**Folding inspection hexacopter: product brief**

**Who needs it and why**
- Inspection contractors, public safety teams and site patrols carry cameras and sensors to places that a vehicle cannot reach.
- One person unloads the aircraft from a van, opens it, flies and packs it again, several times a day.

**What it is**
- A battery-powered, six-rotor aircraft with folding arms. It carries its payload underneath.

**Flight**
- Payload: 5 kg.
- Hover: 20 minutes with that payload, with a landing reserve.
- Full thrust: at least twice the take-off weight, for gusts.
- Mass ready to fly, without payload: 18 kg.
- Take-off mass with payload: under 25 kg, the limit of its legal class.
- Lands on autopilot at 0.5 m/s with full payload.

**Size**
- Open: no more than 2.6 m across the rotor discs.
- Folded: fits a bay 1.2 x 1.2 m and 0.7 m high.
- Payloads up to 280 mm tall hang clear of flat ground.

**Handling**
- Opens and folds without tools, and no fastener comes away.
- Batteries change without tools.
- One outside control stops all rotors, and the battery can be disconnected by hand.

**Must connect to**
- Payload plate: four M4 screws on a 190 mm square.
- Payload supply: 12 V at 1.5 A, with video and gimbal control.
- Accessories: two XT60 outlets at 44.4 V nominal, 10 A each.

**Environment**
- Outdoor use in sun, dust and light rain.

**Volume and cost**
- 120 aircraft a year.
- Manufactured cost: under €9,000 with batteries, without payload.
- Processes and suppliers are open. Tooling must pay for itself at this volume.

The designer's answer:

**What the aircraft must lift and survive**

At the 25 kg limit the weight is 25 × 9.81 = 245 N, or 41 N per rotor in hover. I rate each rotor at 110 N, so full thrust is 660 / 245 = 2.7 times the weight. That 110 N at the end of an arm sizes the arms, joints and frame.

**Reach, lift and folding**

1. **Rotor spacing.** The motors stand 800 mm from the centre and from each other, with 756 mm propellers and a 44 mm gap. A 1300 mm wheelbase with the same gap takes only 606 mm propellers. Hover power rises as the diameter falls: 2.4 × 756 / 606 = 3.0 kW, which empties the 977 Wh below in under 20 minutes.

2. **Batteries.** Two six-cell 22 Ah packs in series give 44.4 V and 977 Wh. In parallel they would need a converter for the 44.4 V outlets and carry 2400 / 22.2 = 108 A in hover; in series it is 54 A, with lighter leads.

3. **Direct drive.** The motor gives 0.0955 N m per ampere: 1.5 N m at 16 A sustained and 3.9 N m at 41 A peak. Hover is estimated at 1.26 N m per rotor, and full thrust at 1.26 × 110 / 41 = 3.4 N m. A geared motor would be smaller but adds six gearboxes to seal. Two 6902 bearings, 14 mm apart, carry a 15 mm shaft.

4. **Arms fold sideways.** Arms folded straight down would hang the pods only 522 − 433 − 42.5 = 46.5 mm off the ground, where stones and grass reach the motors. I use a vertical 6 mm pin, 28 mm beside the tube's axis, so the thrust runs parallel to the pin and the leads pass through the tube. A fold of 112° brings each rotor axis to 497 mm from the centre. With the blades laid back along the arms, the aircraft fits a 1.08 m circle.

5. **A union nut locks each arm.** A ribbed sleeve with a 45 x 3 thread pulls the two seats face to face. At that face the moment is 110 N × 0.406 m = 45 N m, about 1 kN across the thread's diameter. Keeping the 40 mm ring of contact closed takes more: a preload of 4 × 45 / 0.040 = 4.5 kN. Five turns free it, and it stays on the arm. A nylon clip on each joint holds the neighbour's folded tube.

6. **Aluminium arms and frame.** Carbon would be lighter, but the cost aim favours sawn tube and laser-cut sheet. Both tubes are 35 mm 6061; to save mass, carbon must replace them before release.
   - Inner tube, 1.2 mm wall: 63 N m at the clamp's outer edge / 1040 mm³ = 60 MPa.
   - Outer tube, 0.8 mm wall: 40 N m where it leaves its seat / 718 mm³ = 56 MPa.

7. **Two plates as a box.** Two 2 mm 7075 plates stand 44 mm apart, with six 6061 clamps between them. One thick plate would take the arm roots in bending; the pair takes them as push and pull, 65 N m / 46 mm = 1.4 kN per arm. Windows lighten both plates.

**Keeping power, heat and rain apart**

8. **Controllers sit in the pods.** In the body, they would send three heavy phase leads through each fold and heat the canopy. In the pod, only a supply pair and a signal lead cross the joint, coiled in the inner tube for slack. The finned cover is the heat sink. The rotor's end turns in a closed well, so no water follows the shaft into the electronics.

9. **Every branch has its own fuse.** The distribution board has 60 A for each arm and 15 A for each outlet. Separate converters feed payload, radio and flight controller. The compass stands on a shelf 30 mm above the top plate, away from the power leads.

**Landing and carrying**

10. **Payload under the batteries.** The packs stand in a box under the frame, open at the rear. Spray would reach them there, so a flap of 0.25 mm film stands behind packs and plugs and ends 72 mm below the tray. It is bonded to one side of the box; a hook-and-loop patch holds it to the other and peels open by hand. The film weighs some 30 g. A 2 mm tray rests on three 10 x 10 x 1 mm tubes. With 10.5 kg of packs and payload shared evenly, each tube sees 34 N × 231 mm / 8 / 98 mm³ = 10 MPa per g.

11. **Four leaning struts, two skids.** Struts are 20 x 1.5 mm and skids 18 x 1.5 mm 7075 tube. They put the payload face 316 mm above the ground. I leave out dampers to save mass and cost; the skids' ends must spring.

12. **Blades swing on pivots.** Each swings 90° both ways and is thrown straight by rotation. Folded, the rotor axes are only 497 mm apart, so fixed propellers would cross each other or stick out of the bay.

**Making 120 a year**

- Plates, tray: 7075 and 6061 sheet, laser cut. A film closes the bottom plate's windows; the same film, laser cut and bent warm, makes the rear flap.
- Light walls: phenolic laminate, laser cut.
- Canopy: 1.2 mm ASA, vacuum formed with 3° draft. An injection mould this large would not pay back at 120 a year.
- Seats, hubs, yokes, leg sockets, tee caps: 7075, milled; the inner seat's ring is turned.
- Pods, covers, root clamps, tees, canopy posts: 6061, milled. Sockets are slit so that screws can pinch the tubes.
- Bells: 7075, turned. Sleeves and stator carriers: 6061, turned. Shafts and hinge pins: 420 stainless, turned, hardened and ground.
- Tubes, struts, skids, beams, leg pillars, box posts: sawn.
- Standoffs and spacers: turned. Gaskets and pack pads: EPDM sheet, laser cut. Circuit boards: FR4, etched.
- Blades, clips, rubber feet: moulded. Twelve blades per aircraft make 1,440 a year in two hands, which spreads the cost of their moulds.
- Bought: motor kits, bearings, packs, plugs, flight controller, radios, antennas, the pilot's handset, fasteners.

**Building and servicing it**

1. Fit the clamps, leg pillars and standoffs to the bottom plate, with leg sockets and box posts below, then the distribution board.
2. Bond and screw the inner seats to their tubes; clock and pinch the tubes in the clamps.
3. Bond and pin the outer tubes; fit hinge pins and sleeves.
4. Build and balance the motors. Level each pod on its tube, draw the leads through and close the cover, which plugs in the motor.
5. Add walls, top plate and avionics, then battery box, tray and landing gear.
6. Check motor order, failsafes and the handset's stop switch before fitting propellers. Canopy, packs and rear flap come last.

For service, six screws from below release the canopy with its posts, and four open a pod. The packs slide out at the rear after the flap is peeled open and their straps and plugs are undone.

**Check against the brief**

- Payload 5 kg: provided for; to be tested in flight.
- Hover 20 minutes: 2.4 kW uses 800 of 977 Wh and leaves 18%; to be tested.
- Thrust twice the weight: 2.7 by rating; to be tested on a thrust stand.
- Ready to fly at 18 kg: missed. The estimate with wiring is 19.9 kg. Packs with denser cells must save the 1.9 kg: 977 / (5.5 − 1.9) = 271 Wh/kg, if they can give 6 × 41 = 246 A at a bearable price.
- Take-off under 25 kg: estimated at 24.9 kg, with almost no margin; to be weighed. The denser packs are the remedy: 24.9 − 1.9 = 23.0 kg. Carbon saves some 0.3 of the arm tubes' 0.84 kg, which must cover the catches and levers named below.
- Open size 2.6 m: met, 1600 + 756 = 2356 mm.
- Folded 1.2 x 1.2 x 0.7 m: met, within 1.08 m and 609 mm high.
- Payload height 280 mm: met, 316 mm.
- Landing at 0.5 m/s: to be tested. Above about 0.55 m/s the tees, some 6 mm off the floor, are expected to strike, with almost no damping. If they strike at 0.5 m/s, larger feet must lift them.
- No tools, no loose fasteners: met for packs and for folding the arms; tightening the sleeves enough by hand needs the levers named below. The blades fold by hand, but need loose sleeves for transport. The buyer must say whether these are acceptable.
- One person, several times a day: not shown. Lifting 19.9 kg, folded to 1.08 m across, must be tried, and joints and leads cycled for wear.
- Stop: a safety button on the rear panel cuts all throttle signals through the flight controller; to be tested. It lies inside the ring of rotors, so it is unsafe to reach while they turn. The pilot's handset, supplied with the aircraft, therefore has a guarded stop switch, working through the control receiver; this too is to be tested.
- Disconnection by hand: met once the rotors have stopped; the rear flap peels open, and pulling either battery plug opens the series circuit.
- Payload plate: met, four M4 on 190 mm.
- Supplies: met by rating, with a 2 A payload converter and outlets fused at 15 A. Video and gimbal leads run to the payload's socket.
- Sun, dust and light rain: to be tested. The rear flap shields packs and plugs from behind. It is open below and leaves a 4 mm gap above for air, so some spray can still enter from below; how warm the packs run behind it is to be tested.
- Cost: not costed; quotes for parts, moulds and assembly must settle it before release. Aluminium stock, flat cutting, the formed canopy and few moulds serve it; the handset, carbon tubes and denser packs will raise it.

A hand-tight sleeve is not expected to keep each joint's faces closed at full thrust: at 0.15 friction the 4.5 kN takes some 31 N m, too much for a bare hand on 52 mm. Each sleeve needs a lever that stays on it; whether the faces then stay closed is also to be tested. Vibration could unscrew it in flight, so each sleeve needs a hand-released catch against turning back.

Two trade-offs remain. Each arm folds across its neighbour's open place, so it can close fully only after that neighbour has swung part of the way. Only spring friction holds the folded blades, and nothing locks the rotors, so the propellers need loose sleeves for transport.

**Open points**

Not yet in the model that follows:
- Sleeve levers and catches: no release without them. Each catch must hold wherever its sleeve comes tight, and leave the fold free.
- Carbon tubes: no release without them. Their walls must be worked out for the clamps' pinch and the screw holes.
- Denser packs: no release without them, unless the buyer accepts the greater mass and the loaded aircraft weighs under 25 kg.
- Propeller sleeves for transport: the buyer's answer is still needed.

design.py (build123d, millimetres) builds the pieces and their assembly, and ends with product, the parts list, where each made piece names the folder of its shop programs. Its other words: bodies: what moves as one, the first standing still; joins: how the copies of a body hold; joints: a tree, each at 0 in the pose drawn; stops: copies that meet at the end of a range; cables: drawn only; order: each copy with the way it comes from, and how far; show: about six seconds of the product at work; carries: the load of its use; yearly: how many are made in a year; spec: the ratings, loads, sizes and flows of such a product; drives: what moves each axis; tools: tool points with their payload; balances: it walks, flies, swims or balances. Part 1 of 3:

FILE: design.py
"""Folding inspection hexacopter. The nose is +y. An arm's own frame has x outward along its tube and z = 0 on the tube's axis."""
import functools
from math import cos, hypot, radians, sin, sqrt, tan

from build123d import *


# ---- Layout
ARM_R, ARM_Z = 800, 522
ARMS = range(6)
ARM_STEP = 60
NOSE_ARMS = (1, 2)
ROTOR_SET = (79, 95, 84, 98, 96, 80)
LEAD = 0.5  # lead-in chamfers
CLEAR = {2.5: 2.9, 3: 3.4, 4: 4.5, 5: 5.5}
PITCH = {2.5: 0.45, 3: 0.5, 4: 0.7, 5: 0.8, 6: 1.0}
LOCATE = {3: 3.05, 4: 4.05}  # reamed holes that clock a tube on a pin or screw
PILOT_PLAY, GLUE_PLAY, END_PLAY, PRESS, SLIT = 0.05, 0.2, 0.3, 0.02, 1.5
CLAMP_PLAY = 0.15  # drawn tube is up to 0.13 over its size, and has no paint where it is held
DOWEL_D = 3

# ---- Canopy, heights from the arms' plane
CANOPY_WALL, CANOPY_DRAFT = 1.2, 3
SKIRT_Z, EAVES_Z, ROOF_Z = -25, 38, 60
POINT_TIP, POINT_ROOT = (232, 27), (196, 31)  # a point's corners: along its arm, and to each side
TIP_R, ROOT_R, EAVES_R = 5, 14, 3.5
ROOF_FOOT, ROOF_TOP = [(203, 22), (184, 37)], [(144, 25), (112, 52)]
CREASE_R = 12  # the spine's and the hood's facets lie this far outside the corners below, right half
SPINE = [(2, -136, 44), (64, 38, 44), (30, 100, 44), (3, -78, 71), (31, 42, 72), (2, 72, 75)]
HOOD = [(20, 24, 40), (66, 36, 40), (90, 118, 40), (30, 146, 40), (4, 74, 75), (32, 98, 75)]
ARCH_D = 41
PANEL_NOTCH, WINDOW_NOTCH = (104, -4), (39, 19)  # width, top
CANOPY_POST, POST_D = (214, -20.5), 8  # along an arm and beside it
POST_PAD, POST_PAD_R, TAPE_T = (18, 36, 2), 3, 1  # the post's bonding face and its foam tape

# ---- Centre frame
PLATE_T, DECK_GAP = 2, 44
PLATE_TIP, PLATE_APOTHEM = (229, 24.5), 181
WALL_APOTHEM, WALL_L, TAB_W, TAB_AT, TAB_PLAY = 177, 146, 16, 40, 0.4
TAB_LEAD = 1
STANDOFF_D, STANDOFF_R, TAP_DEPTH, DRILL_DEPTH = 6, 124, 8, 10
CLAMP_R, CLAMP_L, CLAMP_W, CLAMP_LIP = 206, 44, 48, 2
CLAMP_HOLES, CLAMP_PINCH, CLAMP_LEDGE, ROOT_PIN_R, KEY_HOLE_D = (18, 19.5), (11, 20.5), 10, 201, 4
CLAMP_RING, CLAMP_RAIL, CLAMP_SLEEVE = 8, 7, (4.5, -17)  # width of its two rings; half height of the rail without a slit; corner of the sleeve round the canopy's screw
POST_H = EAVES_Z - CANOPY_WALL - TAPE_T - DECK_GAP / 2 - PLATE_T
WINDOW_R, WINDOW_L, WINDOW_W = 135, 80, 44
FLAT_WINDOWS, WINDOW_CORNER = [(0, side * 149, 84, 34) for side in (1, -1)], 6  # middle and size, in both plates
LID_WINDOWS = [(0, 44, 56, 38), (0, -96, 52, 34)]
FLOOR_WINDOWS = [(0, 59, 122, 28), (0, 14, 66, 36), (0, -62, 122, 34), (0, -105, 84, 22),
                 *((side * x, y, length, width) for side in (1, -1) for x, y, length, width in ((70.5, 0, 55, 62), (86.5, 62, 23, 34), (86.5, -62, 23, 34)))]
LINER, LINER_TONGUE, LINER_T, LINER_GAP = (206, 170), (94, 342), 0.25, 2
FEED_HOLES, TOP_HOLES, PAYLOAD_WAY, GROMMET_D = [(-22, -25), (22, -25)], [(0, -58), (-52, 30), (52, 30)], (0, 92), 26
SOCKET_AT, SOCKET_BODY, SOCKET_FLANGE, SOCKET_SCREWS = (34, -13), (18, 11), (34, 16, 4), 25  # XT60E-F
DISPLAY_Z, DISPLAY_BODY, BUTTON_Z, BUTTON_D, BUTTON_L = 9, (21, 10), -11, 8, 11

# ---- Arm tubes and folding joint; the joint's lengths count from its pin
TUBE_D, TUBE_WALL, OUTER_WALL = 35, 1.2, 0.8  # the walls give both tubes 60 MPa at full thrust
HINGE_R, HINGE_Y, FOLD = 367, -28, 112
SEAT_X, SEAT_AF, SEAT_FLOOR = -59, 40, -7
SEAT_LIP, SEAT_BORE = (33, 7), 37  # bore and width of the lip that stops the tube; the ring's bore
BLOCK_X, FLANGE_X, RING_X, BUTT_X = -12.5, -1, 11, 27
BLOCK_H, BLOCK_Y, FORK_GAP, FORK_BACK = 46, -36, 20, -8.5
SEAT_SCREWS, SEAT_TOP_SCREWS, PLUG_X, PLUG_D = (-50, -21), (-50, -19), -34, 8
THREAD_D, THREAD_PITCH, THREAD_DEPTH, THREAD_PLAY = 45, 3, 1.25, 0.3  # stub trapezoidal, play on the diameter
THREAD_TIP, THREAD_ANGLE, THREAD_RELIEF, THREAD_CHAMFER = 1.2, 30, (42, 4.5), 1.4
TONGUE_H, TONGUE_Y, KNUCKLE_R, KNUCKLE_LEAD, WASHER_SEAT = 19.2, -11, 8, 0.4, (11.8, 1.4)  # each seat grips a 12 x 1.6 nylon washer, which stands 0.2 proud; the fork leaves them 0.4 of end play
COLLAR_D, COLLAR_X, BARREL_D, BARREL_X, BARREL_FLOOR, WIRE_BORE = 42, 45, 39, 67, 31, 18
CONDUIT_D, CONDUIT_X, CONDUIT_LEAD_R = 13, (-62, 42), 2.7  # slit corrugated conduit, 10 inside: its ends, and where the leads lie in it
ORING_X, ORING_BORE, ORING_CORD, ORING_GROOVE, TUBE_PIN_X = 41, 40, 1.5, 2.1, 35.5
PIN_D, PIN_HEAD, PIN_PLAY, PIN_RELIEF = 6, (10, 3), 0.04, (1.5, 0.2)
SLEEVE_X, SLEEVE_L, SLEEVE_D, SLEEVE_NOSE_D, SLEEVE_NOSE_R = 13, 55, 52, 50, 3
FLUTES, FLUTE_L, FLUTE_D, FLUTE_DEPTH = 30, 44, 10, 0.5
SLEEVE_THREAD_L, SLEEVE_RELIEF, SLEEVE_BORE, SLEEVE_TRAVEL = 15, (48, 9), 42.4, 15
SLEEVE_RAMP, SLEEVE_HOLLOW = 1.5, (47.6, 35.5, 52.5)  # the O-ring's lead-in; diameter and ends of the lightening groove
CLIP_AT, CLIP_LUG_R, CLIP_LUG_H, CLIP_HOLE_D = (5, 31), 6, 28, 4.2
CLIP_W, CLIP_JAW_W, CLIP_WALL, CLIP_LEG, CLIP_MOUTH, CLIP_WEB_X, CLIP_WAIST, CLIP_DRAFT = 10, 16, 3.5, 3, 27, -13, 3, 0.6
CLIP_OUT = FOLD - ARM_STEP  # the folded neighbour lies at this angle to the arm
CLIP_REACH = (HINGE_R * sin(radians(FOLD)) + HINGE_Y * (cos(radians(FOLD)) - 1)
              - (HINGE_R + CLIP_AT[0]) * sin(radians(CLIP_OUT)) - CLIP_AT[1] * cos(radians(CLIP_OUT)))
CLIP_SWING = 176  # until it lies on the sleeve; it takes the neighbour at 90 + CLIP_OUT

# ---- Motor pod, about the rotor's axis
POD_D, POD_RIM_Z, POD_DECK_Z, POD_DECK_T, POD_WALL = 85, -4, 20.5, 2.5, 2
POD_MOUTH_X, POD_NECK_X, POD_CHIN_X, POD_SOCKET_D, POD_CHIN = -97, -56, -43.5, 41, 9
RIB_W, RIB_Z, RIB_FOOT_Z, POD_SLIT = 14, 26, 18, (2, 38)
POD_PINCH_X, POD_PINCH_Z, POD_PIN_X, POD_PIN_RISE = (-90, -74), 22, (-89, -81), 20
POD_THROAT, POD_WIRE_HOLE, LAMP_X = (32, -45), (15, 6), -50
NECK_ROOM, NECK_ROOM_Z, NECK_ROOM_L, UNDERCUT_R, BOSS_TOP_Z = (37, 34), 1, 9, 12.5, 8  # the neck is hollow behind the tube's stop, and the screw bosses end under the deck
WELL_D, WELL_DEPTH, WELL_WALL = 22, 10, 1.5  # the closed well in which the rotor's end turns
SUPPLY_D, SIGNAL_D, PHASE_D, LAMP_LEAD_D, PACK_LEAD_D = 4.4, 2.5, 2.4, 1.4, 6  # leads
LEAD_R, LEAD_ANGLES, BUNG_L = 5, (-30, 210, 90), 8  # where plus, minus and signal lie in the tube
COIL_R, COIL_PITCH, COIL_TURNS, COIL_RUN_IN = 12, 28, 3, 18  # their slack
ARM_PLUG, ARM_PLUG_R, XT60_PITCH = (36, 16, 8), 138, 7.2
SEAL_L, SEAL_LIP, SEAL_HOLES = 6, 1.5, [(3.2, 5, SUPPLY_D), (-3.2, 5, SUPPLY_D), (0, 10, SIGNAL_D), (0, 1, LAMP_LEAD_D)]
COVER_PCD, COVER_BOSS_D, COVER_T, COVER_PILOT, GASKET_T, GASKET_GAP, LIMITER_D = 74, 9, 3, 1, 1, 0.8, 5
COVER_EDGE, COVER_SINK_D, FIN_SLOT_W, FIN_DEPTH, FIN_PITCH = 1.5, 6.8, 4, 2.5, 5.5
FIN_LENGTHS = (70, 70, 64, 38, 36, 32)  # from the middle slot outward; all end under the pilot, and clear of the board's threads
COVER_RIM, COVER_POCKET, COVER_CORNER_Y, POCKET_R, COVER_LAND = 1.75, 1.3, 19.8, 2.2, (11, 17)  # the pockets under the board, and middle and width of the land between them
PHASE_X, PHASE_PITCH, PHASE_PLUG, PHASE_PIN = 24.5, 7, (8.5, 21, 10), (2.4, 2.6)  # the board's half of the motor's plug
PHASE_NOSE, PHASE_KEY, PHASE_PLAY, PHASE_MATE = (6.4, 18.8), (1.6, 3), 0.4, 6.5  # the socket's nose, the two corner radii that key it, and how deep it enters
PHASE_FLANGE, PHASE_SCREWS = (11, 36, 3.5), [(PHASE_X, side * 14.5) for side in (1, -1)]
ESC_D, ESC_T, ESC_NOTCH_D, ESC_FLAT_X, GAP_PAD, GAP_PAD_FITTED = 77, 1.6, 12, -36, (16, 40, 1), 0.8
ESC_SUPPLY, ESC_PHASES, ESC_SIGNAL, ESC_LAMP = (30.5, 16.8), [(PHASE_X, i * PHASE_PITCH) for i in (-1, 0, 1)], (-29, 12), (-29, -12)
ESC_HOLES, ESC_HOLE_D, ESC_BOSS_D, ESC_THREAD = (22.5, 17.3), 2.7, 6, (4.1, 4.8)  # four M2.5 screws; depth of their thread and of its hole
ESC_PINS, ESC_PIN_D, ESC_PIN_PLAY = [(6, side * 34.5) for side in (1, -1)], 3, 0.1  # the board fits these one way only
SUPPLY_LANE = (16.3, 9.5)  # offset and height at which the supply leads lie between well and capacitors

# ---- Motor, heights from the pod's deck
MOTOR_PCD, PROP_PCD, PROP_HOLE_ANGLE = 40, 36, 35  # motor base 4 x M4 on 40, propeller face 4 x M3 on 36
BEARING_BORE, BEARING_D, BEARING_W, BEARING_GAP = 15, 28, 7, 14  # 6902
BEARING_PRESS, BEARING_PLAY = 0.018, 0.02  # the upper ring is tight to 75 C, and retaining compound holds it beyond; the lower one slides under its preload until its compound has set
WAVE_SPRING, WAVE_GAP = (27.6, 23.5, 0.3, 1.4), 1  # outside, bore, thickness and free height; its fitted height
SPACER_COLLAR = (24.4, 2)  # keeps the inner spacer within 0.3 of the axis until the shaft comes
PILOT_D, PILOT_H, CARRIER_D, STATOR_Z, STATOR_BORE, LIP_D, LIP_T = 32, 1.5, 50, 9, 36, 25, 1.5
STATOR_D, STACK, SLOTS, POLES, DOWEL_X, CARRIER_FLAT = 74, 16, 36, 42, -21.5, 18.5
BELL_Z, BELL_EDGE_Z, BELL_TOP_Z, BELL_FLAT_D, BELL_GROOVE_Z, BELL_GROOVE = 1, 34.5, 37, 48, 30, (1.5, 0.6)
BELL_BORE, BELL_STEP, BELL_CEILING_Z, RING_Z, RING_H = 82, 0.8, 32.5, 8, 18
BELL_RELIEFS = [(44, 74, 0.9), (44, 62, 1.9)]  # rings sunk into the ceiling: bore, outside, depth
SHAFT_HEAD, SHAFT_RELIEF, SHAFT_BORE, SPACER_D, END_CAP_T = (22, 2), (1.5, 0.3), 11, 18, 4
SHAFT_BORE_L, SHAFT_THREAD, SHAFT_PLUG = 22, (9, 11), (21, 3)  # depth of the bore, of the thread and of its hole; the plug's head
POD_PILOT_D, POD_PILOT_H, HUB_PILOT_D = PILOT_D + PILOT_PLAY, PILOT_H + 0.1, SHAFT_HEAD[0] + PILOT_PLAY
LOCK_WASHER = (10, 5.3, 0.6)  # DIN 6798 for M5
END_SCREW_Z = -PILOT_H - END_CAP_T - LOCK_WASHER[2]
BEARING_TOP_Z = 2 * BEARING_W + BEARING_GAP - PILOT_H

# ---- Propeller, 30 x 10.5 inch, heights from the bell's top
PIVOT_R, HUB_T, HUB_W, HUB_PAD, PILLAR = 37, 5, 24, (32, 38), (19, 25, 14)
PIVOT_D, PIVOT_HOLE_D, ROOT_T, EYE_R, BLADE_WASHER, PIVOT_RECESS = 8, 4.2, 6, 11.5, (20, 0.5), (8.5, 1.5)
DISC_SPRING, DISC_GAP = (16, 8.2, 0.4, 0.9), 0.6  # DIN 2093 C 16 with its free height: its 140 N give each blade its drag
YOKE_T, YOKE_W, YOKE_WAIST, YOKE_BOSS = 4, 20, 14, (19, 4)
YOKE_RISE, YOKE_RAMP, YOKE_ARCH = 3, 2, (30, 3)  # the raised middle, its sloping ends, and the arch under it
YOKE_THREAD = (6, 7.1)  # depth of the pivot screw's thread under its closed cap, and of its hole
BLADE_Z = HUB_T + BLADE_WASHER[1] + ROOT_T / 2
YOKE_Z = HUB_T + ROOT_T + 2 * BLADE_WASHER[1] + DISC_GAP
THRUST, BLADE_CAMBER = 110, 0.06  # newtons at full throttle; share of the chord
BLADE_SWING, BLADE_EDGE = 90, 0.9  # the trailing edge's land lets the mould fill
# along the blade, leading edge (y, z), trailing edge (y, z), thickness, share of the root's square section
BLADE_ROWS = [(12, 12, 0, -12, 0, 6, 1), (20, 13.5, 1.5, -14, -3, 5.2, 0.5), (31, 16, 4, -19.5, -7, 4.5, 0.1), (45, 19, 5.5, -27, -10.5, 4.3, 0),
              (62, 20.5, 6, -30, -11.5, 4.2, 0), (83, 20, 5.5, -29, -10, 4.1, 0), (110, 19.5, 5, -26.5, -7.5, 4, 0), (145, 19, 5, -23.5, -4.5, 3.7, 0),
              (185, 18, 5.2, -20.5, -2, 3.3, 0), (225, 16.5, 5.2, -17.5, -0.3, 2.9, 0), (265, 14.5, 5.3, -15, 1.1, 2.5, 0), (298, 12.5, 5.4, -12.5, 2.2, 2.1, 0),
              (320, 10.5, 5.5, -10.5, 3, 1.8, 0), (332, 8, 5.4, -9, 3.4, 1.6, 0), (338, 5.5, 5.2, -7.5, 3.7, 1.5, 0), (341, 2, 4.9, -5, 4.1, 1.4, 0)]

# ---- Landing gear and battery box
SKID_X, SKID_D, SKID_L, STRUT_D, STRUT_Y, LEG_LEAN, LEG_WALL = 311, 18, 540, 20, 62, 20, 1.5
FOOT_D, FOOT_L, FOOT_BORE_L, FOOT_GRIP, FOOT_GROOVES, FOOT_DISH = 34, 42, 32, 1, (13, 29), (22, 1.5)
FITTING_D, EAR_W, EAR_L, EAR_SCREW_Y = 24, 12, 38, 15
TEE_SHOULDER, TEE_EAR_Z, TEE_TOP, TEE_FLOOR, TEE_SLIT, TEE_FILLET = 12, 28, 38, 11, 24, 3.2
TEE_WING, TEE_SCREW_X, TEE_GAP = (18.5, 5), 15, 1  # reach and thickness of the saddle's wings; the gap that the cap's screws pull across
CAP_L, CAP_WING, CAP_LIFT = 18, 4, 1.4  # the cap's back is off centre, and thinnest toward the ground
LEG_FLANGE, LEG_FLOOR, LEG_MOUTH, LEG_SLIT, LEG_HOLES = (26, 58), -10, -50, 34, (7, 24)
LEG_WING, LEG_PILLAR, LEG_CORE_D = (20, 5), (22, 8), 16  # where the flange's wings begin, and how thick; the pillars' flat bar; the hole in the socket's floor
PILLAR_THREAD, PILLAR_EYE = (10, 12.5), (12, 23.5)  # depth of the leg screws' thread and of its hole; size and height of the hole between the threads
UNDER_Z = ARM_Z - DECK_GAP / 2 - PLATE_T
LEG_L = (UNDER_Z - FOOT_D / 2) / cos(radians(LEG_LEAN))
LEG_X = SKID_X - LEG_L * sin(radians(LEG_LEAN))
STRUT_L = LEG_L + LEG_FLOOR - TEE_FLOOR
BOX_W, BOX_L, BOX_H, BOX_SCREW_DOWN, BOX_TAB_AT = 240, 232, 166, 68, 66
BOX_WALL, BOX_POST = 1.6, 6
BOX_SLOT, BOX_SLOT_AT = (48, 10), (76, 144)
BOX_POST_X, BOX_POST_Y = BOX_W / 2 - BOX_WALL - BOX_POST / 2, (-80, 20, BOX_L / 2 - BOX_WALL - BOX_POST / 2)
BEAM, BEAM_WALL = 10, 1  # square tube under the tray, from post to post
TRAY_WINDOWS = [(0, -30, 30, 88), (0, 63, 30, 74), *((side * x, y, width, length) for side in (1, -1) for x, y, width, length in (
    (48, -30, 32, 88), (48, 58, 32, 64), (94, -30, 30, 88), (94, 53, 30, 54)))]
TRAY_Z = UNDER_Z - BOX_H
PAYLOAD_KG, PAYLOAD_HOLES, PAYLOAD_NUT = 5, 190, (7.1, 16)  # 4 self-clinching M4 standoffs on a square, which reach below the beams and straps
PAYLOAD_SOCKET_D, PAYLOAD_SOCKET_L, PAYLOAD_SOCKET_Z = 12, 12, 22  # its bush, and its height over the tray
PACK, PACK_X, PACK_PAD_T, PAD_RIM = (64, 200, 125), 48, 1, 2
STRAP_W, STRAP_T, STRAP_SLOT = 20, 1.5, 4
FLAP_BACK, FLAP_L, FLAP_LAP, FLAP_BEND, FLAP_GAP = 180, 236, 18, 10, 4  # the rear flap clears the screw heads above it, and the tray, by the gap
FLAP_PATCH = (16, 100, 2)
MAIN_PLUG, MAIN_PLUGS, CHARGE_PLUG_AT = (70, 12, 21), [(-42, -160, 287), (-52, -150, 336)], (-74, -132, 424)
PLUG_HANG = [(20, 0), (24, -25)]  # droop and yaw

# ---- Electronics
PACK_VOLTS, MOTOR_AMPS, MOTOR_KV, MOTOR_RPM = 44.4, (16, 41), 100, 3800  # sustained and peak current
PDB, PDB_T, PDB_HOLES, PDB_LIFT = (164, 148), 2, (68, 58), 10
PDB_ARM_PAD, PDB_PACK_PAD, LEAD_HOLE, PACK_LEAD_HOLE = (75, 4.5), 6, 2.6, 5.6
PDB_OUTLET, PDB_PAIR = (11, -68), 4.5
PDB_5V, PDB_RADIO, PDB_METER, PDB_12V = (-52, 25), (-52, 35), (0, -42), (-8, 67)
FC, GNSS, RADIO, RECEIVER, MODULE_PAD = (80, 50, 20), (56, 16), (64, 42, 18), (44, 26, 12), (36, 22, 2)
MODULE_R, PORT_PITCH, THERMAL_PAD = 86, 14, (64, 40, 0.5)
ANTENNA, ANTENNA_AT, ANTENNA_OUT = (10, 85), (50, 20), 18  # rod; its place on the box's front, from the middle and over the tray, and its stand-off
ANTENNA_BUSH, COAX_D = (8, 8), 1.4
SHELF_D, SHELF_PCD, SHELF_LIFT = 60, 50, 30  # the compass stands high under the hood, away from the power leads

BASE = (Align.CENTER, Align.CENTER, Align.MIN)
HANG = (Align.CENTER, Align.CENTER, Align.MAX)
CUT = Mode.SUBTRACT


def polar(r, angle):
    return (r * cos(radians(angle)), r * sin(radians(angle)))


def turned(point, angle):
    return (point[0] * cos(radians(angle)) - point[1] * sin(radians(angle)), point[0] * sin(radians(angle)) + point[1] * cos(radians(angle)))


def corners(x, y):
    return [(x, y), (-x, y), (-x, -y), (x, -y)]


def star(half):
    """A six-pointed outline from the corners of half a point, listed from the tip inward."""
    one = [(x, -y) for x, y in reversed(half)] + list(half)
    return [turned(p, ARM_STEP * k) for k in ARMS for p in one]


def outline(points, plane=Plane.XY):
    """A sketch through (x, y) or (x, y, corner radius) points."""
    with BuildSketch(plane) as sketch:
        with BuildLine():
            Polyline([p[:2] for p in points], close=True)
        make_face()
        for x, y, radius in (p for p in points if len(p) == 3):
            fillet(sketch.vertices().sort_by_distance((x, y, 0))[0], radius)
    return sketch.sketch


def spun(points):
    """The half section of a round piece, from (radius, z) points."""
    return outline(points, Plane.XZ)


def facing(origin, normal):
    return Location(Plane(origin, z_dir=normal))


def drilled(d, depth, angle=118):
    """What a drill takes, from z = 0 down: full size to depth, then its point."""
    with BuildPart() as p:
        revolve(spun([(0, 0), (d / 2, 0), (d / 2, -depth), (0, -depth - d / 2 / tan(radians(angle / 2)))]), Axis.Z)
    return p.part


def tapped(d, depth=TAP_DEPTH, drill_depth=DRILL_DEPTH):
    """A blind thread at its major diameter, over its tapping hole."""
    with BuildPart() as p:
        add(drilled(d - PITCH[d], drill_depth))
        Cylinder(d / 2, depth, align=HANG)
    return p.part


def socket_bore(d, depth):
    """A flat-bottomed bore from z = 0 down, with its lead-in."""
    with BuildPart() as p:
        revolve(spun([(0, 0), (d / 2 + LEAD, 0), (d / 2, -LEAD), (d / 2, -depth), (0, -depth)]), Axis.Z)
    return p.part


# ================================================================ Canopy

def point_corners(grow):
    """Tip and root of a canopy point, moved out by grow."""
    y = POINT_ROOT[1] + grow
    return [(POINT_TIP[0] + grow, POINT_TIP[1] + grow), (POINT_ROOT[0] + (grow - grow * sin(radians(30))) / cos(radians(30)), y)]


def hump(half, wall):
    """A faceted swelling with rounded creases."""
    with BuildPart() as p:
        ConvexPolyhedron([(side * x, y, z) for x, y, z in half for side in (1, -1)], align=Align.NONE)
        offset(amount=CREASE_R - wall)
    return p.part


@functools.cache
def canopy_body(wall=0.0, below=0.0):
    """The canopy as a solid: its outside, or with wall the room under it, which is also the forming tool."""
    low, top = SKIRT_Z - below, EAVES_Z - wall
    spread = lambda z: (EAVES_Z - z) * tan(radians(CANOPY_DRAFT)) - wall
    with BuildPart() as p:
        loft([outline(star(point_corners(spread(z))), Plane.XY.offset(z)) for z in (low, top)], ruled=True)
        upright = [e for e in p.edges() if e.bounding_box().size.Z > 1]
        middle = (POINT_TIP[0] + POINT_ROOT[0]) / 2 + 5
        fillet([e for e in upright if hypot(e.center().X, e.center().Y) > middle], TIP_R - wall)
        upright = [e for e in p.edges() if e.bounding_box().size.Z > 1]
        fillet([e for e in upright if hypot(e.center().X, e.center().Y) < middle], ROOT_R + wall)
        fillet(p.faces().sort_by(Axis.Z)[-1].edges(), EAVES_R - wall)
        loft([outline(star(ROOF_FOOT), Plane.XY.offset(top)), outline(star(ROOF_TOP), Plane.XY.offset(ROOF_Z - wall))], ruled=True)
        add([hump(SPINE, wall), hump(HOOD, wall)])
    return p.part


def make_canopy():
    with BuildPart() as p:
        add(canopy_body())
        add(canopy_body(CANOPY_WALL, 2), mode=CUT)
        for k in ARMS:
            with BuildSketch(Plane.YZ.rotated((0, 0, ARM_STEP * k)).offset(POINT_TIP[0] - 8)):
                Circle(ARCH_D / 2)
                Rectangle(ARCH_D, 30, align=(Align.CENTER, Align.MAX))
        with BuildSketch(Plane.XZ.offset(WALL_APOTHEM)):
            for width, top in (PANEL_NOTCH, WINDOW_NOTCH):
                with Locations((0, top)):
                    Rectangle(width, 60, align=(Align.CENTER, Align.MAX))
        extrude(amount=20, mode=CUT)
    return p.part


POST_PAD_Y = (POST_PAD[1] - POST_D) / 2 - 0.5


def make_canopy_post():
    """Screwed to the frame first, so that the canopy is taped to its pad in place; the tape takes up the shell's growth with heat."""
    with BuildPart() as p:
        Cylinder(POST_D / 2, POST_H, align=BASE)
        with BuildSketch(Plane.XY.offset(POST_H)), Locations((0, POST_PAD_Y)):
            RectangleRounded(*POST_PAD[:2], POST_PAD_R)
        extrude(amount=-POST_PAD[2])
        Hole(1.5)
    return p.part


# ================================================================ Centre frame

FLATS = [ARM_STEP * k + 30 for k in ARMS]
CLAMP_SCREWS = [turned((CLAMP_R + x, y), ARM_STEP * k) for k in ARMS for x, y in corners(*CLAMP_HOLES)]
STANDOFFS = [polar(STANDOFF_R, a) for a in FLATS]
CANOPY_POSTS = [turned(CANOPY_POST, ARM_STEP * k) for k in ARMS]
LEG_PILLARS = [(x, y + side * LEG_HOLES[1]) for x, y in corners(LEG_X, STRUT_Y) for side in (1, -1)]
LEG_SCREWS = [(x + side * LEG_HOLES[0], y) for x, y in LEG_PILLARS for side in (1, -1)]
BOX_POSTS = [(side * BOX_POST_X, y) for side in (1, -1) for y in BOX_POST_Y]
SHELF_POSTS = [(x, MODULE_R + y) for x, y in (polar(SHELF_PCD / 2, a) for a in (90, 210, 330))]
BOX_TABS = [*(Location((x, y, 0), 90) for x, y in corners((BOX_W - BOX_WALL) / 2, BOX_TAB_AT)), *(Pos(side * BOX_TAB_AT, (BOX_L - BOX_WALL) / 2) for side in (1, -1))]


def window_sketch(windows):
    with BuildSketch() as s:
        for x, y, length, width in windows:
            with Locations((x, y)):
                RectangleRounded(length, width, WINDOW_CORNER)
    return s.sketch


def deck_sketch():
    """What both plates share: the star, the wall slots, two windows, and the holes of clamps, standoffs and canopy screws."""
    root = ((PLATE_APOTHEM - PLATE_TIP[1] * sin(radians(30))) / cos(radians(30)), PLATE_TIP[1])
    with BuildSketch() as s:
        Polygon(*star([PLATE_TIP, root]), align=None)
        fillet(s.vertices(), 3)
        with PolarLocations(WALL_APOTHEM, 6, FLATS[0]), Locations((0, TAB_AT), (0, -TAB_AT)):
            Rectangle(PLATE_T + TAB_PLAY, TAB_W + TAB_PLAY, mode=CUT)
        with Locations(CLAMP_SCREWS + STANDOFFS + CANOPY_POSTS):
            Circle(CLEAR[3] / 2, mode=CUT)
        add(window_sketch(FLAT_WINDOWS), mode=CUT)
    return s.sketch


def make_bottom_plate():
    with BuildPart() as p:
        with BuildSketch():
            add(deck_sketch())
            with Locations(BOX_POSTS + corners(*PDB_HOLES)):
                Circle(CLEAR[3] / 2, mode=CUT)
            with Locations(BOX_TABS):
                Rectangle(TAB_W + TAB_PLAY, BOX_WALL + TAB_PLAY, mode=CUT)
            with Locations(LEG_SCREWS):
                Circle(CLEAR[4] / 2, mode=CUT)
            with Locations(FEED_HOLES + [PAYLOAD_WAY]):
                Circle(GROMMET_D / 2, mode=CUT)
            add(window_sketch(FLOOR_WINDOWS), mode=CUT)
        extrude(amount=PLATE_T)
    return p.part


def make_floor_liner():
    """An insulating film on the bottom plate, which shuts its windows against spray."""
    with BuildPart() as p:
        with BuildSketch():
            RectangleRounded(*LINER, WINDOW_CORNER)
            RectangleRounded(*LINER_TONGUE, WINDOW_CORNER)
            with Locations(corners(*PDB_HOLES) + [(0, side * STANDOFF_R) for side in (1, -1)]):
                Circle((STANDOFF_D + LINER_GAP) / 2, mode=CUT)
            with Locations(FEED_HOLES + [PAYLOAD_WAY]):
                Circle((GROMMET_D + LINER_GAP) / 2 + SEAL_LIP, mode=CUT)
        extrude(amount=LINER_T)
    return p.part


def make_top_plate():
    with BuildPart() as p:
        with BuildSketch():
            add(deck_sketch())
            with Locations(LEG_SCREWS + SHELF_POSTS):
                Circle(CLEAR[3] / 2, mode=CUT)
            with PolarLocations(CLAMP_R, 6), Locations([(side * CLAMP_PINCH[0], CLAMP_PINCH[1]) for side in (1, -1)]):
                Circle(KEY_HOLE_D / 2, mode=CUT)
            with PolarLocations(WINDOW_R, 6):
                RectangleRounded(WINDOW_L, WINDOW_W, 12, mode=CUT)
            add(window_sketch(LID_WINDOWS), mode=CUT)
            with Locations(TOP_HOLES):
                Circle(GROMMET_D / 2, mode=CUT)
        extrude(amount=PLATE_T)
    return p.part


def tabbed_sketch(length, height, tab_at):
    """A wall that stands on one plate and stops just short of the other."""
    with BuildSketch() as s:
        with Locations((0, -END_PLAY / 2)):
            Rectangle(length, height - END_PLAY)
        with Locations((tab_at, 0), (-tab_at, 0)):
            Rectangle(TAB_W, height + 2 * PLATE_T)
        chamfer([v for v in s.vertices() if abs(v.Y) > (height + PLATE_T) / 2], TAB_LEAD)
    return s.sketch


def make_side_wall():
    with BuildPart() as p:
        extrude(tabbed_sketch(WALL_L, DECK_GAP, TAB_AT), PLATE_T)
    return p.part


def make_rear_panel():
    with BuildPart() as p:
        with BuildSketch():
            add(tabbed_sketch(WALL_L, DECK_GAP, TAB_AT))
            with Locations(SOCKET_AT, (-SOCKET_AT[0], SOCKET_AT[1])):
                Rectangle(SOCKET_BODY[0] + TAB_PLAY, SOCKET_BODY[1] + TAB_PLAY, mode=CUT)  # XT60E-F panel socket
                with GridLocations(SOCKET_SCREWS, 0, 2, 1):
                    Circle(CLEAR[2.5] / 2, mode=CUT)
            with Locations((0, DISPLAY_Z)):
                Rectangle(DISPLAY_BODY[0] + TAB_PLAY, DISPLAY_BODY[1] + TAB_PLAY, mode=CUT)
            with Locations((0, BUTTON_Z)):
                Circle((BUTTON_D + TAB_PLAY) / 2, mode=CUT)
        extrude(amount=PLATE_T)
    return p.part


def post(length):
    with BuildPart() as p:
        Cylinder(STANDOFF_D / 2, length, align=BASE)
        with Locations(Pos(0, 0, length), Rot(180, 0, 0)):
            add(tapped(3), mode=CUT)
    return p.part


def make_standoff():
    return post(DECK_GAP)


def make_shelf_post():
    return post(SHELF_LIFT)


def make_compass_shelf():
    with BuildPart() as p:
        Cylinder(SHELF_D / 2, PLATE_T, align=BASE)
        with PolarLocations(SHELF_PCD / 2, 3, 90):
            Hole(CLEAR[3] / 2)
    return p.part


def make_leg_pillar():
    """It stands over a leg socket, and passes the leg's moment to both plates."""
    with BuildPart() as p:
        Box(*LEG_PILLAR, DECK_GAP, align=BASE)
        with Locations((0, 0, DECK_GAP)), GridLocations(2 * LEG_HOLES[0], 0, 2, 1):
            add(tapped(3), mode=CUT)
        with Locations(Rot(180, 0, 0)), GridLocations(2 * LEG_HOLES[0], 0, 2, 1):
            add(tapped(4, *PILLAR_THREAD), mode=CUT)
        with Locations(facing((0, 0, PILLAR_EYE[1]), (0, 1, 0))):
            Hole(PILLAR_EYE[0] / 2)
    return p.part


def make_board_spacer():
    with BuildPart() as p:
        Cylinder(STANDOFF_D / 2, PDB_LIFT, align=BASE)
        Hole(1.5)
    return p.part


def make_root_clamp():
    """Two rings on two rails. The tube stops on a lip, and a screw from the side clocks it before the clamp is pinched."""
    x, (sleeve_x, sleeve_y) = CLAMP_L / 2 - CLAMP_RING, CLAMP_SLEEVE
    troughs = {CLAMP_LEDGE: [(x, 0), (x, CLAMP_W), (-x, CLAMP_W), (-x, 0)],
               CLAMP_RAIL: [(x, 0), (-x, 0), (-x, -CLAMP_W), (sleeve_x, -CLAMP_W), (sleeve_x, sleeve_y), (x, sleeve_y, 4.2)]}
    with BuildPart() as p:
        Box(CLAMP_L, CLAMP_W, DECK_GAP)
        with Locations(facing((CLAMP_L / 2, 0, 0), (1, 0, 0))):
            add(socket_bore(TUBE_D + CLAMP_PLAY, CLAMP_L - CLAMP_LIP), mode=CUT)
        with Locations(facing((-CLAMP_L / 2, 0, 0), (-1, 0, 0))):
            add(socket_bore(TUBE_D - 2 * TUBE_WALL, CLAMP_LIP + 1), mode=CUT)
        for side in (1, -1):
            for floor, trough in troughs.items():
                extrude(outline(trough, Plane.XY.offset(side * floor)), DECK_GAP, dir=(0, 0, side), mode=CUT)
        with Locations(Rot(0, 0, 0), Rot(180, 0, 0)), Locations([(x, y, DECK_GAP / 2) for x, y in corners(*CLAMP_HOLES)]):
            add(tapped(3), mode=CUT)
        with Locations([(side * CLAMP_PINCH[0], CLAMP_PINCH[1]) for side in (1, -1)]):
            Hole(1.5)
            Cylinder(CLEAR[3] / 2, DECK_GAP, align=BASE, mode=CUT)
        with Locations((0, CLAMP_W / 2)):
            Box(CLAMP_L, CLAMP_W / 2, SLIT, mode=CUT)
        with Locations(radial(ROOT_PIN_R - CLAMP_R, -90)):
            Cylinder(2, CLAMP_W, align=BASE, mode=CUT)
        with Locations((CANOPY_POST[0] - CLAMP_R, CANOPY_POST[1])):
            Hole(CLEAR[3] / 2)
    return p.part


# ================================================================ Arms

BUNG_R = CLAMP_R - CLAMP_L / 2
INNER_TUBE_R = BUNG_R + CLAMP_LIP
INNER_TUBE_L = HINGE_R + SEAT_FLOOR - INNER_TUBE_R
OUTER_TUBE_R = HINGE_R + BARREL_FLOOR
OUTER_TUBE_L = ARM_R + POD_NECK_X - END_PLAY - OUTER_TUBE_R
# radial holes: (x, angle round the tube from its top toward +y); at each end of a tube one of them is reamed, and sets the rotor's axis upright
SEAT_HOLES = [(x, a) for a in (90, -90) for x in SEAT_SCREWS] + [(x, 0) for x in SEAT_TOP_SCREWS]
POD_HOLES = [(x, side * (90 - POD_PIN_RISE)) for side in (1, -1) for x in POD_PIN_X]
INNER_TUBE_HOLES = [(ROOT_PIN_R - INNER_TUBE_R, -90, LOCATE[4]), (HINGE_R + PLUG_X - INNER_TUBE_R, 0, PLUG_D + 0.5),
                    *((HINGE_R + x - INNER_TUBE_R, a, (LOCATE if (x, a) == SEAT_HOLES[-1] else CLEAR)[3]) for x, a in SEAT_HOLES)]
OUTER_TUBE_HOLES = [(TUBE_PIN_X - BARREL_FLOOR, 0, LOCATE[3]), *((ARM_R + x - OUTER_TUBE_R, a, (LOCATE if (x, a) == POD_HOLES[0] else CLEAR)[3]) for x, a in POD_HOLES)]


def radial(x, angle, r=0):
    """A place on a tube along x, whose z points outward."""
    return Rot(-angle, 0, 0) * Pos(x, 0, r)


def tube(d, wall, length, holes=()):
    with BuildPart() as p:
        with BuildSketch(Plane.YZ):
            Circle(d / 2)
            Circle(d / 2 - wall, mode=CUT)
        extrude(amount=length)
        for x, angle, size in holes:
            with Locations(radial(x, angle)):
                Cylinder(size / 2, d, align=BASE, mode=CUT)
    return p.part


def make_inner_tube():
    return tube(TUBE_D, TUBE_WALL, INNER_TUBE_L, INNER_TUBE_HOLES)


def make_outer_tube():
    return tube(TUBE_D, OUTER_WALL, OUTER_TUBE_L, OUTER_TUBE_HOLES)


THREAD_ROOT_D = THREAD_D - 2 * THREAD_DEPTH


def thread_turns(root_d, crest_d, start, turns):
    """The lock thread's groove about z, turn by turn; its middle leaves +x at z = start."""
    root, open_ = root_d / 2, root_d / 2 + 1.2 * (crest_d - root_d) / 2
    wide = THREAD_TIP / 2 + abs(open_ - root) * tan(radians(THREAD_ANGLE / 2))
    with BuildPart() as p:
        with BuildLine() as path:
            Helix(THREAD_PITCH, THREAD_PITCH, root)
        sweep(spun([(root, -THREAD_TIP / 2), (open_, -wide), (open_, wide), (root, THREAD_TIP / 2)]), path.line, is_frenet=True)
    return [Pos(0, 0, start + THREAD_PITCH * i) * p.part for i in range(turns)]


def make_inner_seat():
    half, lug, ring_r, relief_r = BLOCK_H / 2, CLIP_LUG_H / 2, THREAD_D / 2, THREAD_RELIEF[0] / 2
    lug_end, thread_x = CLIP_AT[1] + CLIP_LUG_R, RING_X + THREAD_RELIEF[1]
    with BuildPart() as p:
        # flange, with the hinge block on one side and the clip's lug on the other
        upper = [(lug_end, lug), (half, lug, 6), (lug, half), (BLOCK_Y, half)]
        extrude(outline(upper + [(y, -z, *r) for y, z, *r in reversed(upper)], Plane.YZ.offset(BLOCK_X)), RING_X - BLOCK_X, dir=(1, 0, 0))
        plan = [(BLOCK_X, BLOCK_Y, 4), (RING_X, BLOCK_Y, 7), (RING_X, lug_end, CLIP_LUG_R - 0.1), (FLANGE_X, lug_end, CLIP_LUG_R - 0.1),
                (FLANGE_X, SEAT_AF / 2, 5.5), (BLOCK_X, SEAT_AF / 2)]
        extrude(outline(plan), half, both=True, mode=Mode.INTERSECT)
        for side in (1, -1):
            step = [(BLOCK_X - 5, HINGE_Y + 9), (FLANGE_X, HINGE_Y + 9, 5.5), (FLANGE_X, lug_end), (BLOCK_X - 5, lug_end)]
            extrude(outline(step, Plane.XY.offset(side * SEAT_AF / 2)), 5, dir=(0, 0, side), mode=CUT)
        # tube socket, and the ring, whose thread is chamfered to below its root at both ends
        with BuildSketch(Plane.YZ.offset(SEAT_X)):
            RegularPolygon(SEAT_AF / 2, 8, major_radius=False, rotation=22.5)
        extrude(amount=BLOCK_X - SEAT_X)
        revolve(outline([(RING_X, 0), (RING_X, relief_r), (thread_x, relief_r), (thread_x + ring_r - relief_r, ring_r), (BUTT_X - THREAD_CHAMFER, ring_r),
                         (BUTT_X, ring_r - THREAD_CHAMFER), (BUTT_X, 0)]), Axis.X)
        for turn in thread_turns(THREAD_ROOT_D, THREAD_D, SLEEVE_X, 5):
            add(Rot(0, 90, 0) * turn, mode=CUT)
        with Locations(facing((SEAT_X, 0, 0), (-1, 0, 0))):
            add(socket_bore(TUBE_D + GLUE_PLAY, SEAT_FLOOR - SEAT_X), mode=CUT)
        with Locations(facing((BUTT_X, 0, 0), (1, 0, 0))):
            add(socket_bore(SEAT_BORE, BUTT_X - SEAT_FLOOR - SEAT_LIP[1]), mode=CUT)
            Cylinder(SEAT_LIP[0] / 2, BUTT_X - SEAT_FLOOR, align=HANG, mode=CUT)
        # the fork, which runs on through the ring as the tongue's groove
        with Locations((FORK_BACK, 0, 0)):
            Box(50, 50, FORK_GAP, align=(Align.MIN, Align.MAX, Align.CENTER), mode=CUT)
        with Locations(Rot(0, 0, 0), Rot(0, 180, 0)), Locations((0, HINGE_Y, half)):
            add(socket_bore(PIN_D, half), mode=CUT)
        with Locations(CLIP_AT):
            Hole(2)
        with Locations([radial(x, a) for x, a in SEAT_HOLES]):
            Cylinder(1.5, SEAT_AF / 2, align=BASE, mode=CUT)
        with Locations(radial(PLUG_X, 0)):
            Cylinder(PLUG_D / 2, SEAT_AF / 2, align=BASE, mode=CUT)
    return p.part


HEEL = [turned((FORK_BACK, y), FOLD) for y in (-3, -7)]  # the knuckle's flat, which meets the fork's back when the arm is folded
HEEL_X, KNUCKLE_ARC = HEEL[1][0], (140, 280)


def knuckle_sketch():
    with BuildSketch() as s:
        with Locations((0, HINGE_Y)):
            Circle(KNUCKLE_R)
        back, under = (polar(KNUCKLE_R, angle) for angle in KNUCKLE_ARC)
        Polygon((back[0], HINGE_Y + back[1]), (under[0], HINGE_Y + under[1]), *((x, HINGE_Y + y) for x, y in HEEL), (HEEL_X, TONGUE_Y), (2.5, TONGUE_Y), align=None)
    return s.sketch


def make_outer_seat():
    collar, barrel, groove = COLLAR_D / 2, BARREL_D / 2, ORING_GROOVE / 2
    with BuildPart() as p:
        revolve(outline([(HEEL_X, 0), (HEEL_X, collar), (ORING_X - groove, collar), (ORING_X - groove, ORING_BORE / 2), (ORING_X + groove, ORING_BORE / 2),
                         (ORING_X + groove, collar), (COLLAR_X, collar), (COLLAR_X, barrel), (BARREL_X - LEAD, barrel), (BARREL_X, barrel - LEAD), (BARREL_X, 0)]), Axis.X)
        # only the tongue is left behind the butt face
        with BuildSketch(Plane.YZ.offset(BUTT_X)):
            Circle(COLLAR_D)
            with Locations((TONGUE_Y, 0)):
                Rectangle(20, TONGUE_H, align=(Align.MAX, Align.CENTER), mode=CUT)
        extrude(amount=-BUTT_X, mode=CUT)
        extrude(knuckle_sketch(), TONGUE_H / 2, both=True)
        for side in (1, -1):  # the knuckle's lead-in to the fork
            r, z = KNUCKLE_R + KNUCKLE_LEAD, side * (TONGUE_H / 2 + KNUCKLE_LEAD)
            edge = spun([(r - 3 * KNUCKLE_LEAD, z), (r, z), (r, z - side * 3 * KNUCKLE_LEAD)])
            revolve(Pos(0, HINGE_Y) * Rot(0, 0, KNUCKLE_ARC[0]) * edge, Axis((0, HINGE_Y, 0), (0, 0, 1)), KNUCKLE_ARC[1] - KNUCKLE_ARC[0], mode=CUT)
        with Locations(facing((BARREL_X, 0, 0), (1, 0, 0))):
            add(socket_bore(TUBE_D + GLUE_PLAY, BARREL_X - BARREL_FLOOR), mode=CUT)
            Cylinder(WIRE_BORE / 2, BARREL_X - BUTT_X, align=HANG, mode=CUT)
        with Locations((0, HINGE_Y)):
            Hole(PIN_D / 2)
        with Locations(Rot(0, 0, 0), Rot(0, 180, 0)), Locations((0, HINGE_Y, TONGUE_H / 2)):
            Cylinder(WASHER_SEAT[0] / 2, WASHER_SEAT[1], align=HANG, mode=CUT)
        with Locations(radial(TUBE_PIN_X, 0)):
            Cylinder((DOWEL_D - PRESS) / 2, COLLAR_D, align=BASE, mode=CUT)
    return p.part


PIN_GROOVE = (5, 0.75, BLOCK_H + END_PLAY)  # for a DIN 6799 clip: diameter, width, distance under the head
PIN_L = BLOCK_H + 2.5


def make_hinge_pin():
    r, head, (d, width, at) = (PIN_D - PIN_PLAY) / 2, PIN_HEAD[0] / 2, PIN_GROOVE
    neck, relief = r - PIN_RELIEF[1], -PIN_RELIEF[0]
    with BuildPart() as p:
        revolve(spun([(0, PIN_HEAD[1]), (head - 1, PIN_HEAD[1]), (head, PIN_HEAD[1] - 1), (head, 0), (neck, 0), (neck, relief), (r, relief), (r, -at), (d / 2, -at), (d / 2, -at - width),
                      (r, -at - width), (r, LEAD - PIN_L), (r - LEAD, -PIN_L), (0, -PIN_L)]), Axis.Z)
    return p.part


SLEEVE_SHOULDER = COLLAR_X - SLEEVE_X
SLEEVE_RUN_D = BARREL_D + 0.2
FLUTE_R = (SLEEVE_D + FLUTE_D) / 2 - FLUTE_DEPTH

def make_lock_sleeve():
    """A union nut: its shoulder pulls the outer seat's butt face against the threaded ring."""
    r, nose, core, relief, bore, run = (d / 2 for d in (SLEEVE_D, SLEEVE_NOSE_D, THREAD_ROOT_D + THREAD_PLAY, SLEEVE_RELIEF[0], SLEEVE_BORE, SLEEVE_RUN_D))
    relief_end, (hollow_d, near, far) = SLEEVE_THREAD_L + SLEEVE_RELIEF[1], SLEEVE_HOLLOW
    with BuildPart() as p:
        revolve(spun([(core + THREAD_CHAMFER, 0), (r - LEAD, 0), (r, LEAD), (r, FLUTE_L - 1), (nose, FLUTE_L), (nose, SLEEVE_L, SLEEVE_NOSE_R), (run, SLEEVE_L),
                      (run, far), (hollow_d / 2, far), (hollow_d / 2, near), (run, near), (run, SLEEVE_SHOULDER), (bore, SLEEVE_SHOULDER), (bore, relief_end + SLEEVE_RAMP),
                      (bore + LEAD, relief_end), (relief, relief_end), (relief, SLEEVE_THREAD_L), (core + THREAD_CHAMFER, SLEEVE_THREAD_L),
                      (core, SLEEVE_THREAD_L - THREAD_CHAMFER), (core, THREAD_CHAMFER)]), Axis.Z)
        for turn in thread_turns(THREAD_D + THREAD_PLAY, 2 * core, -THREAD_PITCH / 2, 6):
            add(turn, mode=CUT)
        with PolarLocations(FLUTE_R, FLUTES):
            Cylinder(FLUTE_D / 2, FLUTE_L, align=BASE, mode=CUT)
    return p.part


def clip_moulding():
    """A sprung jaw on two legs; z is the mould's pull."""
    low, high, jaw = CLIP_LUG_H / 2, CLIP_LUG_H / 2 + CLIP_LEG, TUBE_D / 2 + CLIP_WALL / 2
    root = jaw - CLIP_REACH
    with BuildPart() as p:
        leg = [(CLIP_LUG_R, low), (CLIP_LUG_R, high), (CLIP_WEB_X - 2, high), (root - 4, CLIP_WAIST + CLIP_LEG), (root - 4, CLIP_WAIST), (CLIP_WEB_X - 1, low)]
        extrude(outline(leg), CLIP_W / 2, both=True, taper=CLIP_DRAFT)
        mirror(about=Plane.XZ)
        with BuildSketch(Plane.XZ):
            Circle(CLIP_W / 2 + 0.2)
            Rectangle(2 * CLIP_REACH, CLIP_W + 0.4, align=(Align.MAX, Align.CENTER))
        extrude(amount=TUBE_D, both=True, mode=Mode.INTERSECT)
        with BuildSketch():
            with Locations((CLIP_WEB_X + 2, 0)):
                Rectangle(CLIP_LEG, CLIP_LUG_H + CLIP_LEG)
        extrude(amount=CLIP_W / 2, both=True, taper=CLIP_DRAFT)
        with BuildSketch():
            with Locations((-CLIP_REACH, 0)):
                Circle(TUBE_D / 2 + CLIP_WALL)
        extrude(amount=CLIP_JAW_W / 2, both=True, taper=CLIP_DRAFT)
        with BuildSketch():
            with Locations((-CLIP_REACH, 0)):
                Circle(TUBE_D / 2 - 0.1)
        extrude(amount=CLIP_JAW_W / 2 + 1, both=True, taper=-CLIP_DRAFT, mode=CUT)
        mouth = [(-5 - CLIP_REACH, CLIP_MOUTH / 2 - 1.5), (-25 - CLIP_REACH, CLIP_MOUTH / 2 + 2)]
        extrude(outline(mouth + [(x, -y) for x, y in reversed(mouth)]), CLIP_JAW_W / 2 + 1, both=True, taper=-CLIP_DRAFT, mode=CUT)
    return p.part


def make_arm_clip():
    """Swung out about y, it holds the neighbouring arm folded."""
    with BuildPart() as p:
        add(clip_moulding())
        Cylinder(CLIP_HOLE_D / 2, 2 * TUBE_D, rotation=(90, 0, 0), mode=CUT)
    return p.part


# ================================================================ Pods and motors

COVER_SCREWS = [polar(COVER_PCD / 2, a) for a in (45, 135, 225, 315)]
MOTOR_SCREWS = [polar(MOTOR_PCD / 2, a) for a in (45, 135, 225, 315)]
PROP_SCREWS = corners(*polar(PROP_PCD / 2, 90 - PROP_HOLE_ANGLE))
ESC_SCREWS, ESC_SEAT = corners(*ESC_HOLES), GASKET_GAP + COVER_PILOT + GAP_PAD_FITTED
PHASE_SLOT = [size + PHASE_PLAY for size in PHASE_NOSE]


def cavity_sketch(inset=0.0):
    """The controller's room, between four screw bosses."""
    with BuildSketch() as s:
        Circle(POD_D / 2 - POD_WALL - inset)
        with Locations(COVER_SCREWS):
            Circle(COVER_BOSS_D / 2 + inset, mode=CUT)
        fillet([v for v in s.vertices() if abs(v.Y) > 1 and hypot(v.X, v.Y) > POD_D / 2 - POD_WALL - inset - 0.01], 4.5 - inset)
    return s.sketch


def make_pod_base():
    """The deck is closed under the motor: the rotor's end turns in a well, outside the controller's room."""
    half = POD_SOCKET_D / 2
    with BuildPart() as p:
        with BuildSketch(Plane.XY.offset(POD_RIM_Z)) as plan:
            Circle(POD_D / 2)
            Rectangle(-POD_NECK_X, POD_SOCKET_D, align=(Align.MAX, Align.CENTER))
            fillet([v for v in plan.vertices() if POD_NECK_X + 1 < v.X < 0], 6.5)
        extrude(amount=POD_DECK_Z - POD_RIM_Z)
        chamfer([e for e in p.edges().group_by(Axis.Z)[-1] if e.center().X > POD_NECK_X + 1], 1)
        chin = [(half, POD_RIM_Z), (half, POD_CHIN - half), (half - POD_CHIN, -half)]
        extrude(outline(chin + [(-y, z) for y, z in reversed(chin)], Plane.YZ.offset(POD_NECK_X)), POD_CHIN_X - POD_NECK_X, dir=(1, 0, 0))
        # tube socket with its pinch rib
        with BuildSketch(Plane.YZ.offset(POD_MOUTH_X)):
            Circle(half)
            with Locations((0, RIB_FOOT_Z)):
                Rectangle(POD_SOCKET_D, 10, align=(Align.CENTER, Align.MIN), mode=CUT)
            Rectangle(RIB_W, RIB_Z, align=(Align.CENTER, Align.MIN))
        extrude(amount=POD_NECK_X - POD_MOUTH_X)
        with Locations(facing((POD_MOUTH_X, 0, 0), (-1, 0, 0))):
            add(socket_bore(TUBE_D + CLAMP_PLAY, POD_NECK_X - POD_MOUTH_X), mode=CUT)
            Cylinder(POD_THROAT[0] / 2, POD_THROAT[1] - POD_MOUTH_X, align=HANG, mode=CUT)
        with BuildSketch():
            with Locations((POD_MOUTH_X, 0)):
                SlotOverall(2 * POD_SLIT[1], POD_SLIT[0])
        extrude(amount=RIB_Z, mode=CUT)
        with Locations([facing((x, 0, POD_PINCH_Z), (0, -1, 0)) for x in POD_PINCH_X]):
            Cylinder(1.5, RIB_W, mode=CUT)
            Cylinder(CLEAR[3] / 2, RIB_W, align=BASE, mode=CUT)
        with Locations([radial(x, a) for x, a in POD_HOLES]):
            Cylinder(1.5, POD_SOCKET_D, align=BASE, mode=CUT)
        with Locations(radial(LAMP_X, 180)):
            Cylinder(3, POD_SOCKET_D, align=BASE, mode=CUT)
        # controller's room and motor face
        extrude(Pos(0, 0, POD_RIM_Z) * cavity_sketch(), POD_DECK_Z - POD_DECK_T - POD_RIM_Z, mode=CUT)
        with Locations((0, 0, BOSS_TOP_Z)):
            Cylinder(POD_D / 2 - POD_WALL, POD_DECK_Z - POD_DECK_T - BOSS_TOP_Z, align=BASE, mode=CUT)
        with BuildSketch(Plane.YZ.offset(POD_THROAT[1])), Locations((0, NECK_ROOM_Z)):
            RectangleRounded(*NECK_ROOM, UNDERCUT_R)
        extrude(amount=-NECK_ROOM_L, mode=CUT)
        with Locations(facing((POD_NECK_X, 0, POD_WIRE_HOLE[1]), (1, 0, 0))):
            Cylinder(POD_WIRE_HOLE[0] / 2, 25, align=BASE, mode=CUT)
        with Locations([facing((x, y, POD_RIM_Z), (0, 0, -1)) for x, y in COVER_SCREWS]):
            add(tapped(3), mode=CUT)
        with Locations((0, 0, POD_DECK_Z)):
            Cylinder(WELL_D / 2 + WELL_WALL, WELL_DEPTH + WELL_WALL, align=HANG)
            Cylinder(WELL_D / 2, WELL_DEPTH, align=HANG, mode=CUT)
            add(socket_bore(POD_PILOT_D, POD_PILOT_H), mode=CUT)
            with Locations(MOTOR_SCREWS):
                Hole(CLEAR[4] / 2, POD_DECK_T)
            with Locations(PHASE_SCREWS):
                Hole(CLEAR[2.5] / 2, POD_DECK_T)
        with BuildSketch(Plane.XY.offset(POD_DECK_Z)), Locations((PHASE_X, 0)):
            RectangleRounded(*PHASE_SLOT, PHASE_KEY[0] + PHASE_PLAY / 2)
        extrude(amount=-POD_DECK_T, mode=CUT)
    return p.part


FIN_SLOT_ROWS = [(FIN_PITCH * i, FIN_LENGTHS[abs(i)] / 2) for i in range(1 - len(FIN_LENGTHS), len(FIN_LENGTHS))]


def cover_pocket_sketch():
    """Room for the board's soldered pins, on both sides of the land that cools its bridge. The corners stay, for the screws."""
    (x, y), margin = ESC_HOLES, ESC_BOSS_D / 2 + 1
    corner = [(x - margin, y - margin), (x + margin, y - margin), (x + margin, COVER_CORNER_Y), (POD_D, COVER_CORNER_Y), (x - margin, POD_D)]
    with BuildSketch() as s:
        Circle(POD_D / 2 - POD_WALL - COVER_RIM)
        for way_x, way_y in corners(1, 1):
            Polygon(*[(way_x * u, way_y * v) for u, v in corner][::way_x * way_y], align=None, mode=CUT)
        with Locations((COVER_LAND[0], 0)):
            Rectangle(COVER_LAND[1], POD_D, mode=CUT)
        fillet([v for v in s.vertices() if abs(v.Y) > 1], POCKET_R)
    return s.sketch


def make_pod_cover():
    """The controller's heat sink. Two pins locate the board; four bosses under it, and four at the rim, keep the squeeze of gap pad and gasket to a fifth."""
    with BuildPart() as p:
        Cylinder(POD_D / 2, COVER_T, align=HANG)
        chamfer(p.edges().group_by(Axis.Z)[0], COVER_EDGE)
        extrude(cavity_sketch(0.25), GASKET_GAP + COVER_PILOT)
        extrude(Pos(0, 0, GASKET_GAP + COVER_PILOT) * cover_pocket_sketch(), COVER_POCKET, dir=(0, 0, -1), mode=CUT)
        with Locations(ESC_PINS):
            Cylinder((ESC_PIN_D - ESC_PIN_PLAY) / 2, ESC_SEAT + ESC_T, align=BASE)
        chamfer(p.edges().group_by(Axis.Z)[-1], 0.3)
        with Locations(ESC_SCREWS):
            Cylinder(ESC_BOSS_D / 2, ESC_SEAT, align=BASE)
            with Locations((0, 0, ESC_SEAT)):
                Cylinder(1.25, ESC_THREAD[0], align=HANG, mode=CUT)
                Cylinder((2.5 - PITCH[2.5]) / 2, ESC_THREAD[1], align=HANG, mode=CUT)
        with Locations(COVER_SCREWS):
            Cylinder(LIMITER_D / 2, GASKET_GAP, align=BASE)
        with Locations([facing((x, y, -COVER_T), (0, 0, -1)) for x, y in COVER_SCREWS]):
            CounterSinkHole(CLEAR[3] / 2, COVER_SINK_D / 2, 10, 90)
        with BuildSketch(Plane.XY.offset(-COVER_T)):
            for y, half in FIN_SLOT_ROWS:
                with Locations((0, y)):
                    SlotOverall(2 * half, FIN_SLOT_W)
        extrude(amount=FIN_DEPTH, mode=CUT)
    return p.part


def make_pod_gasket():
    with BuildPart() as p:
        with BuildSketch():
            Circle(POD_D / 2 - 0.25)
            add(cavity_sketch(), mode=CUT)
            with Locations(COVER_SCREWS):
                Circle(LIMITER_D / 2 + 0.1, mode=CUT)
        extrude(amount=GASKET_T)
    return p.part


def make_controller_board():
    """It fills the room between the four bosses and the cable seal."""
    with BuildPart() as p:
        with BuildSketch() as plan:
            Circle(ESC_D / 2)
            with Locations(COVER_SCREWS):
                Circle(ESC_NOTCH_D / 2, mode=CUT)
            with Locations((ESC_FLAT_X, 0)):
                Rectangle(10, ESC_D, align=(Align.MAX, Align.CENTER), mode=CUT)
            fillet([v for v in plan.vertices() if abs(v.Y) > ESC_D / 4 and hypot(v.X, v.Y) > ESC_D / 2 - 0.01], 2)
            for places, d in ((ESC_SCREWS, ESC_HOLE_D), (ESC_PINS, ESC_PIN_D), (ESC_PHASES + [(ESC_SUPPLY[0], side * ESC_SUPPLY[1]) for side in (1, -1)], LEAD_HOLE)):
                with Locations(places):
                    Circle(d / 2, mode=CUT)
        extrude(amount=ESC_T)
    return p.part


CARRIER_TOP_Z = BEARING_TOP_Z + LIP_T
STATOR_SEAT_D = STATOR_BORE - 0.04
PRESS_SEAT_Z = BEARING_TOP_Z - BEARING_W
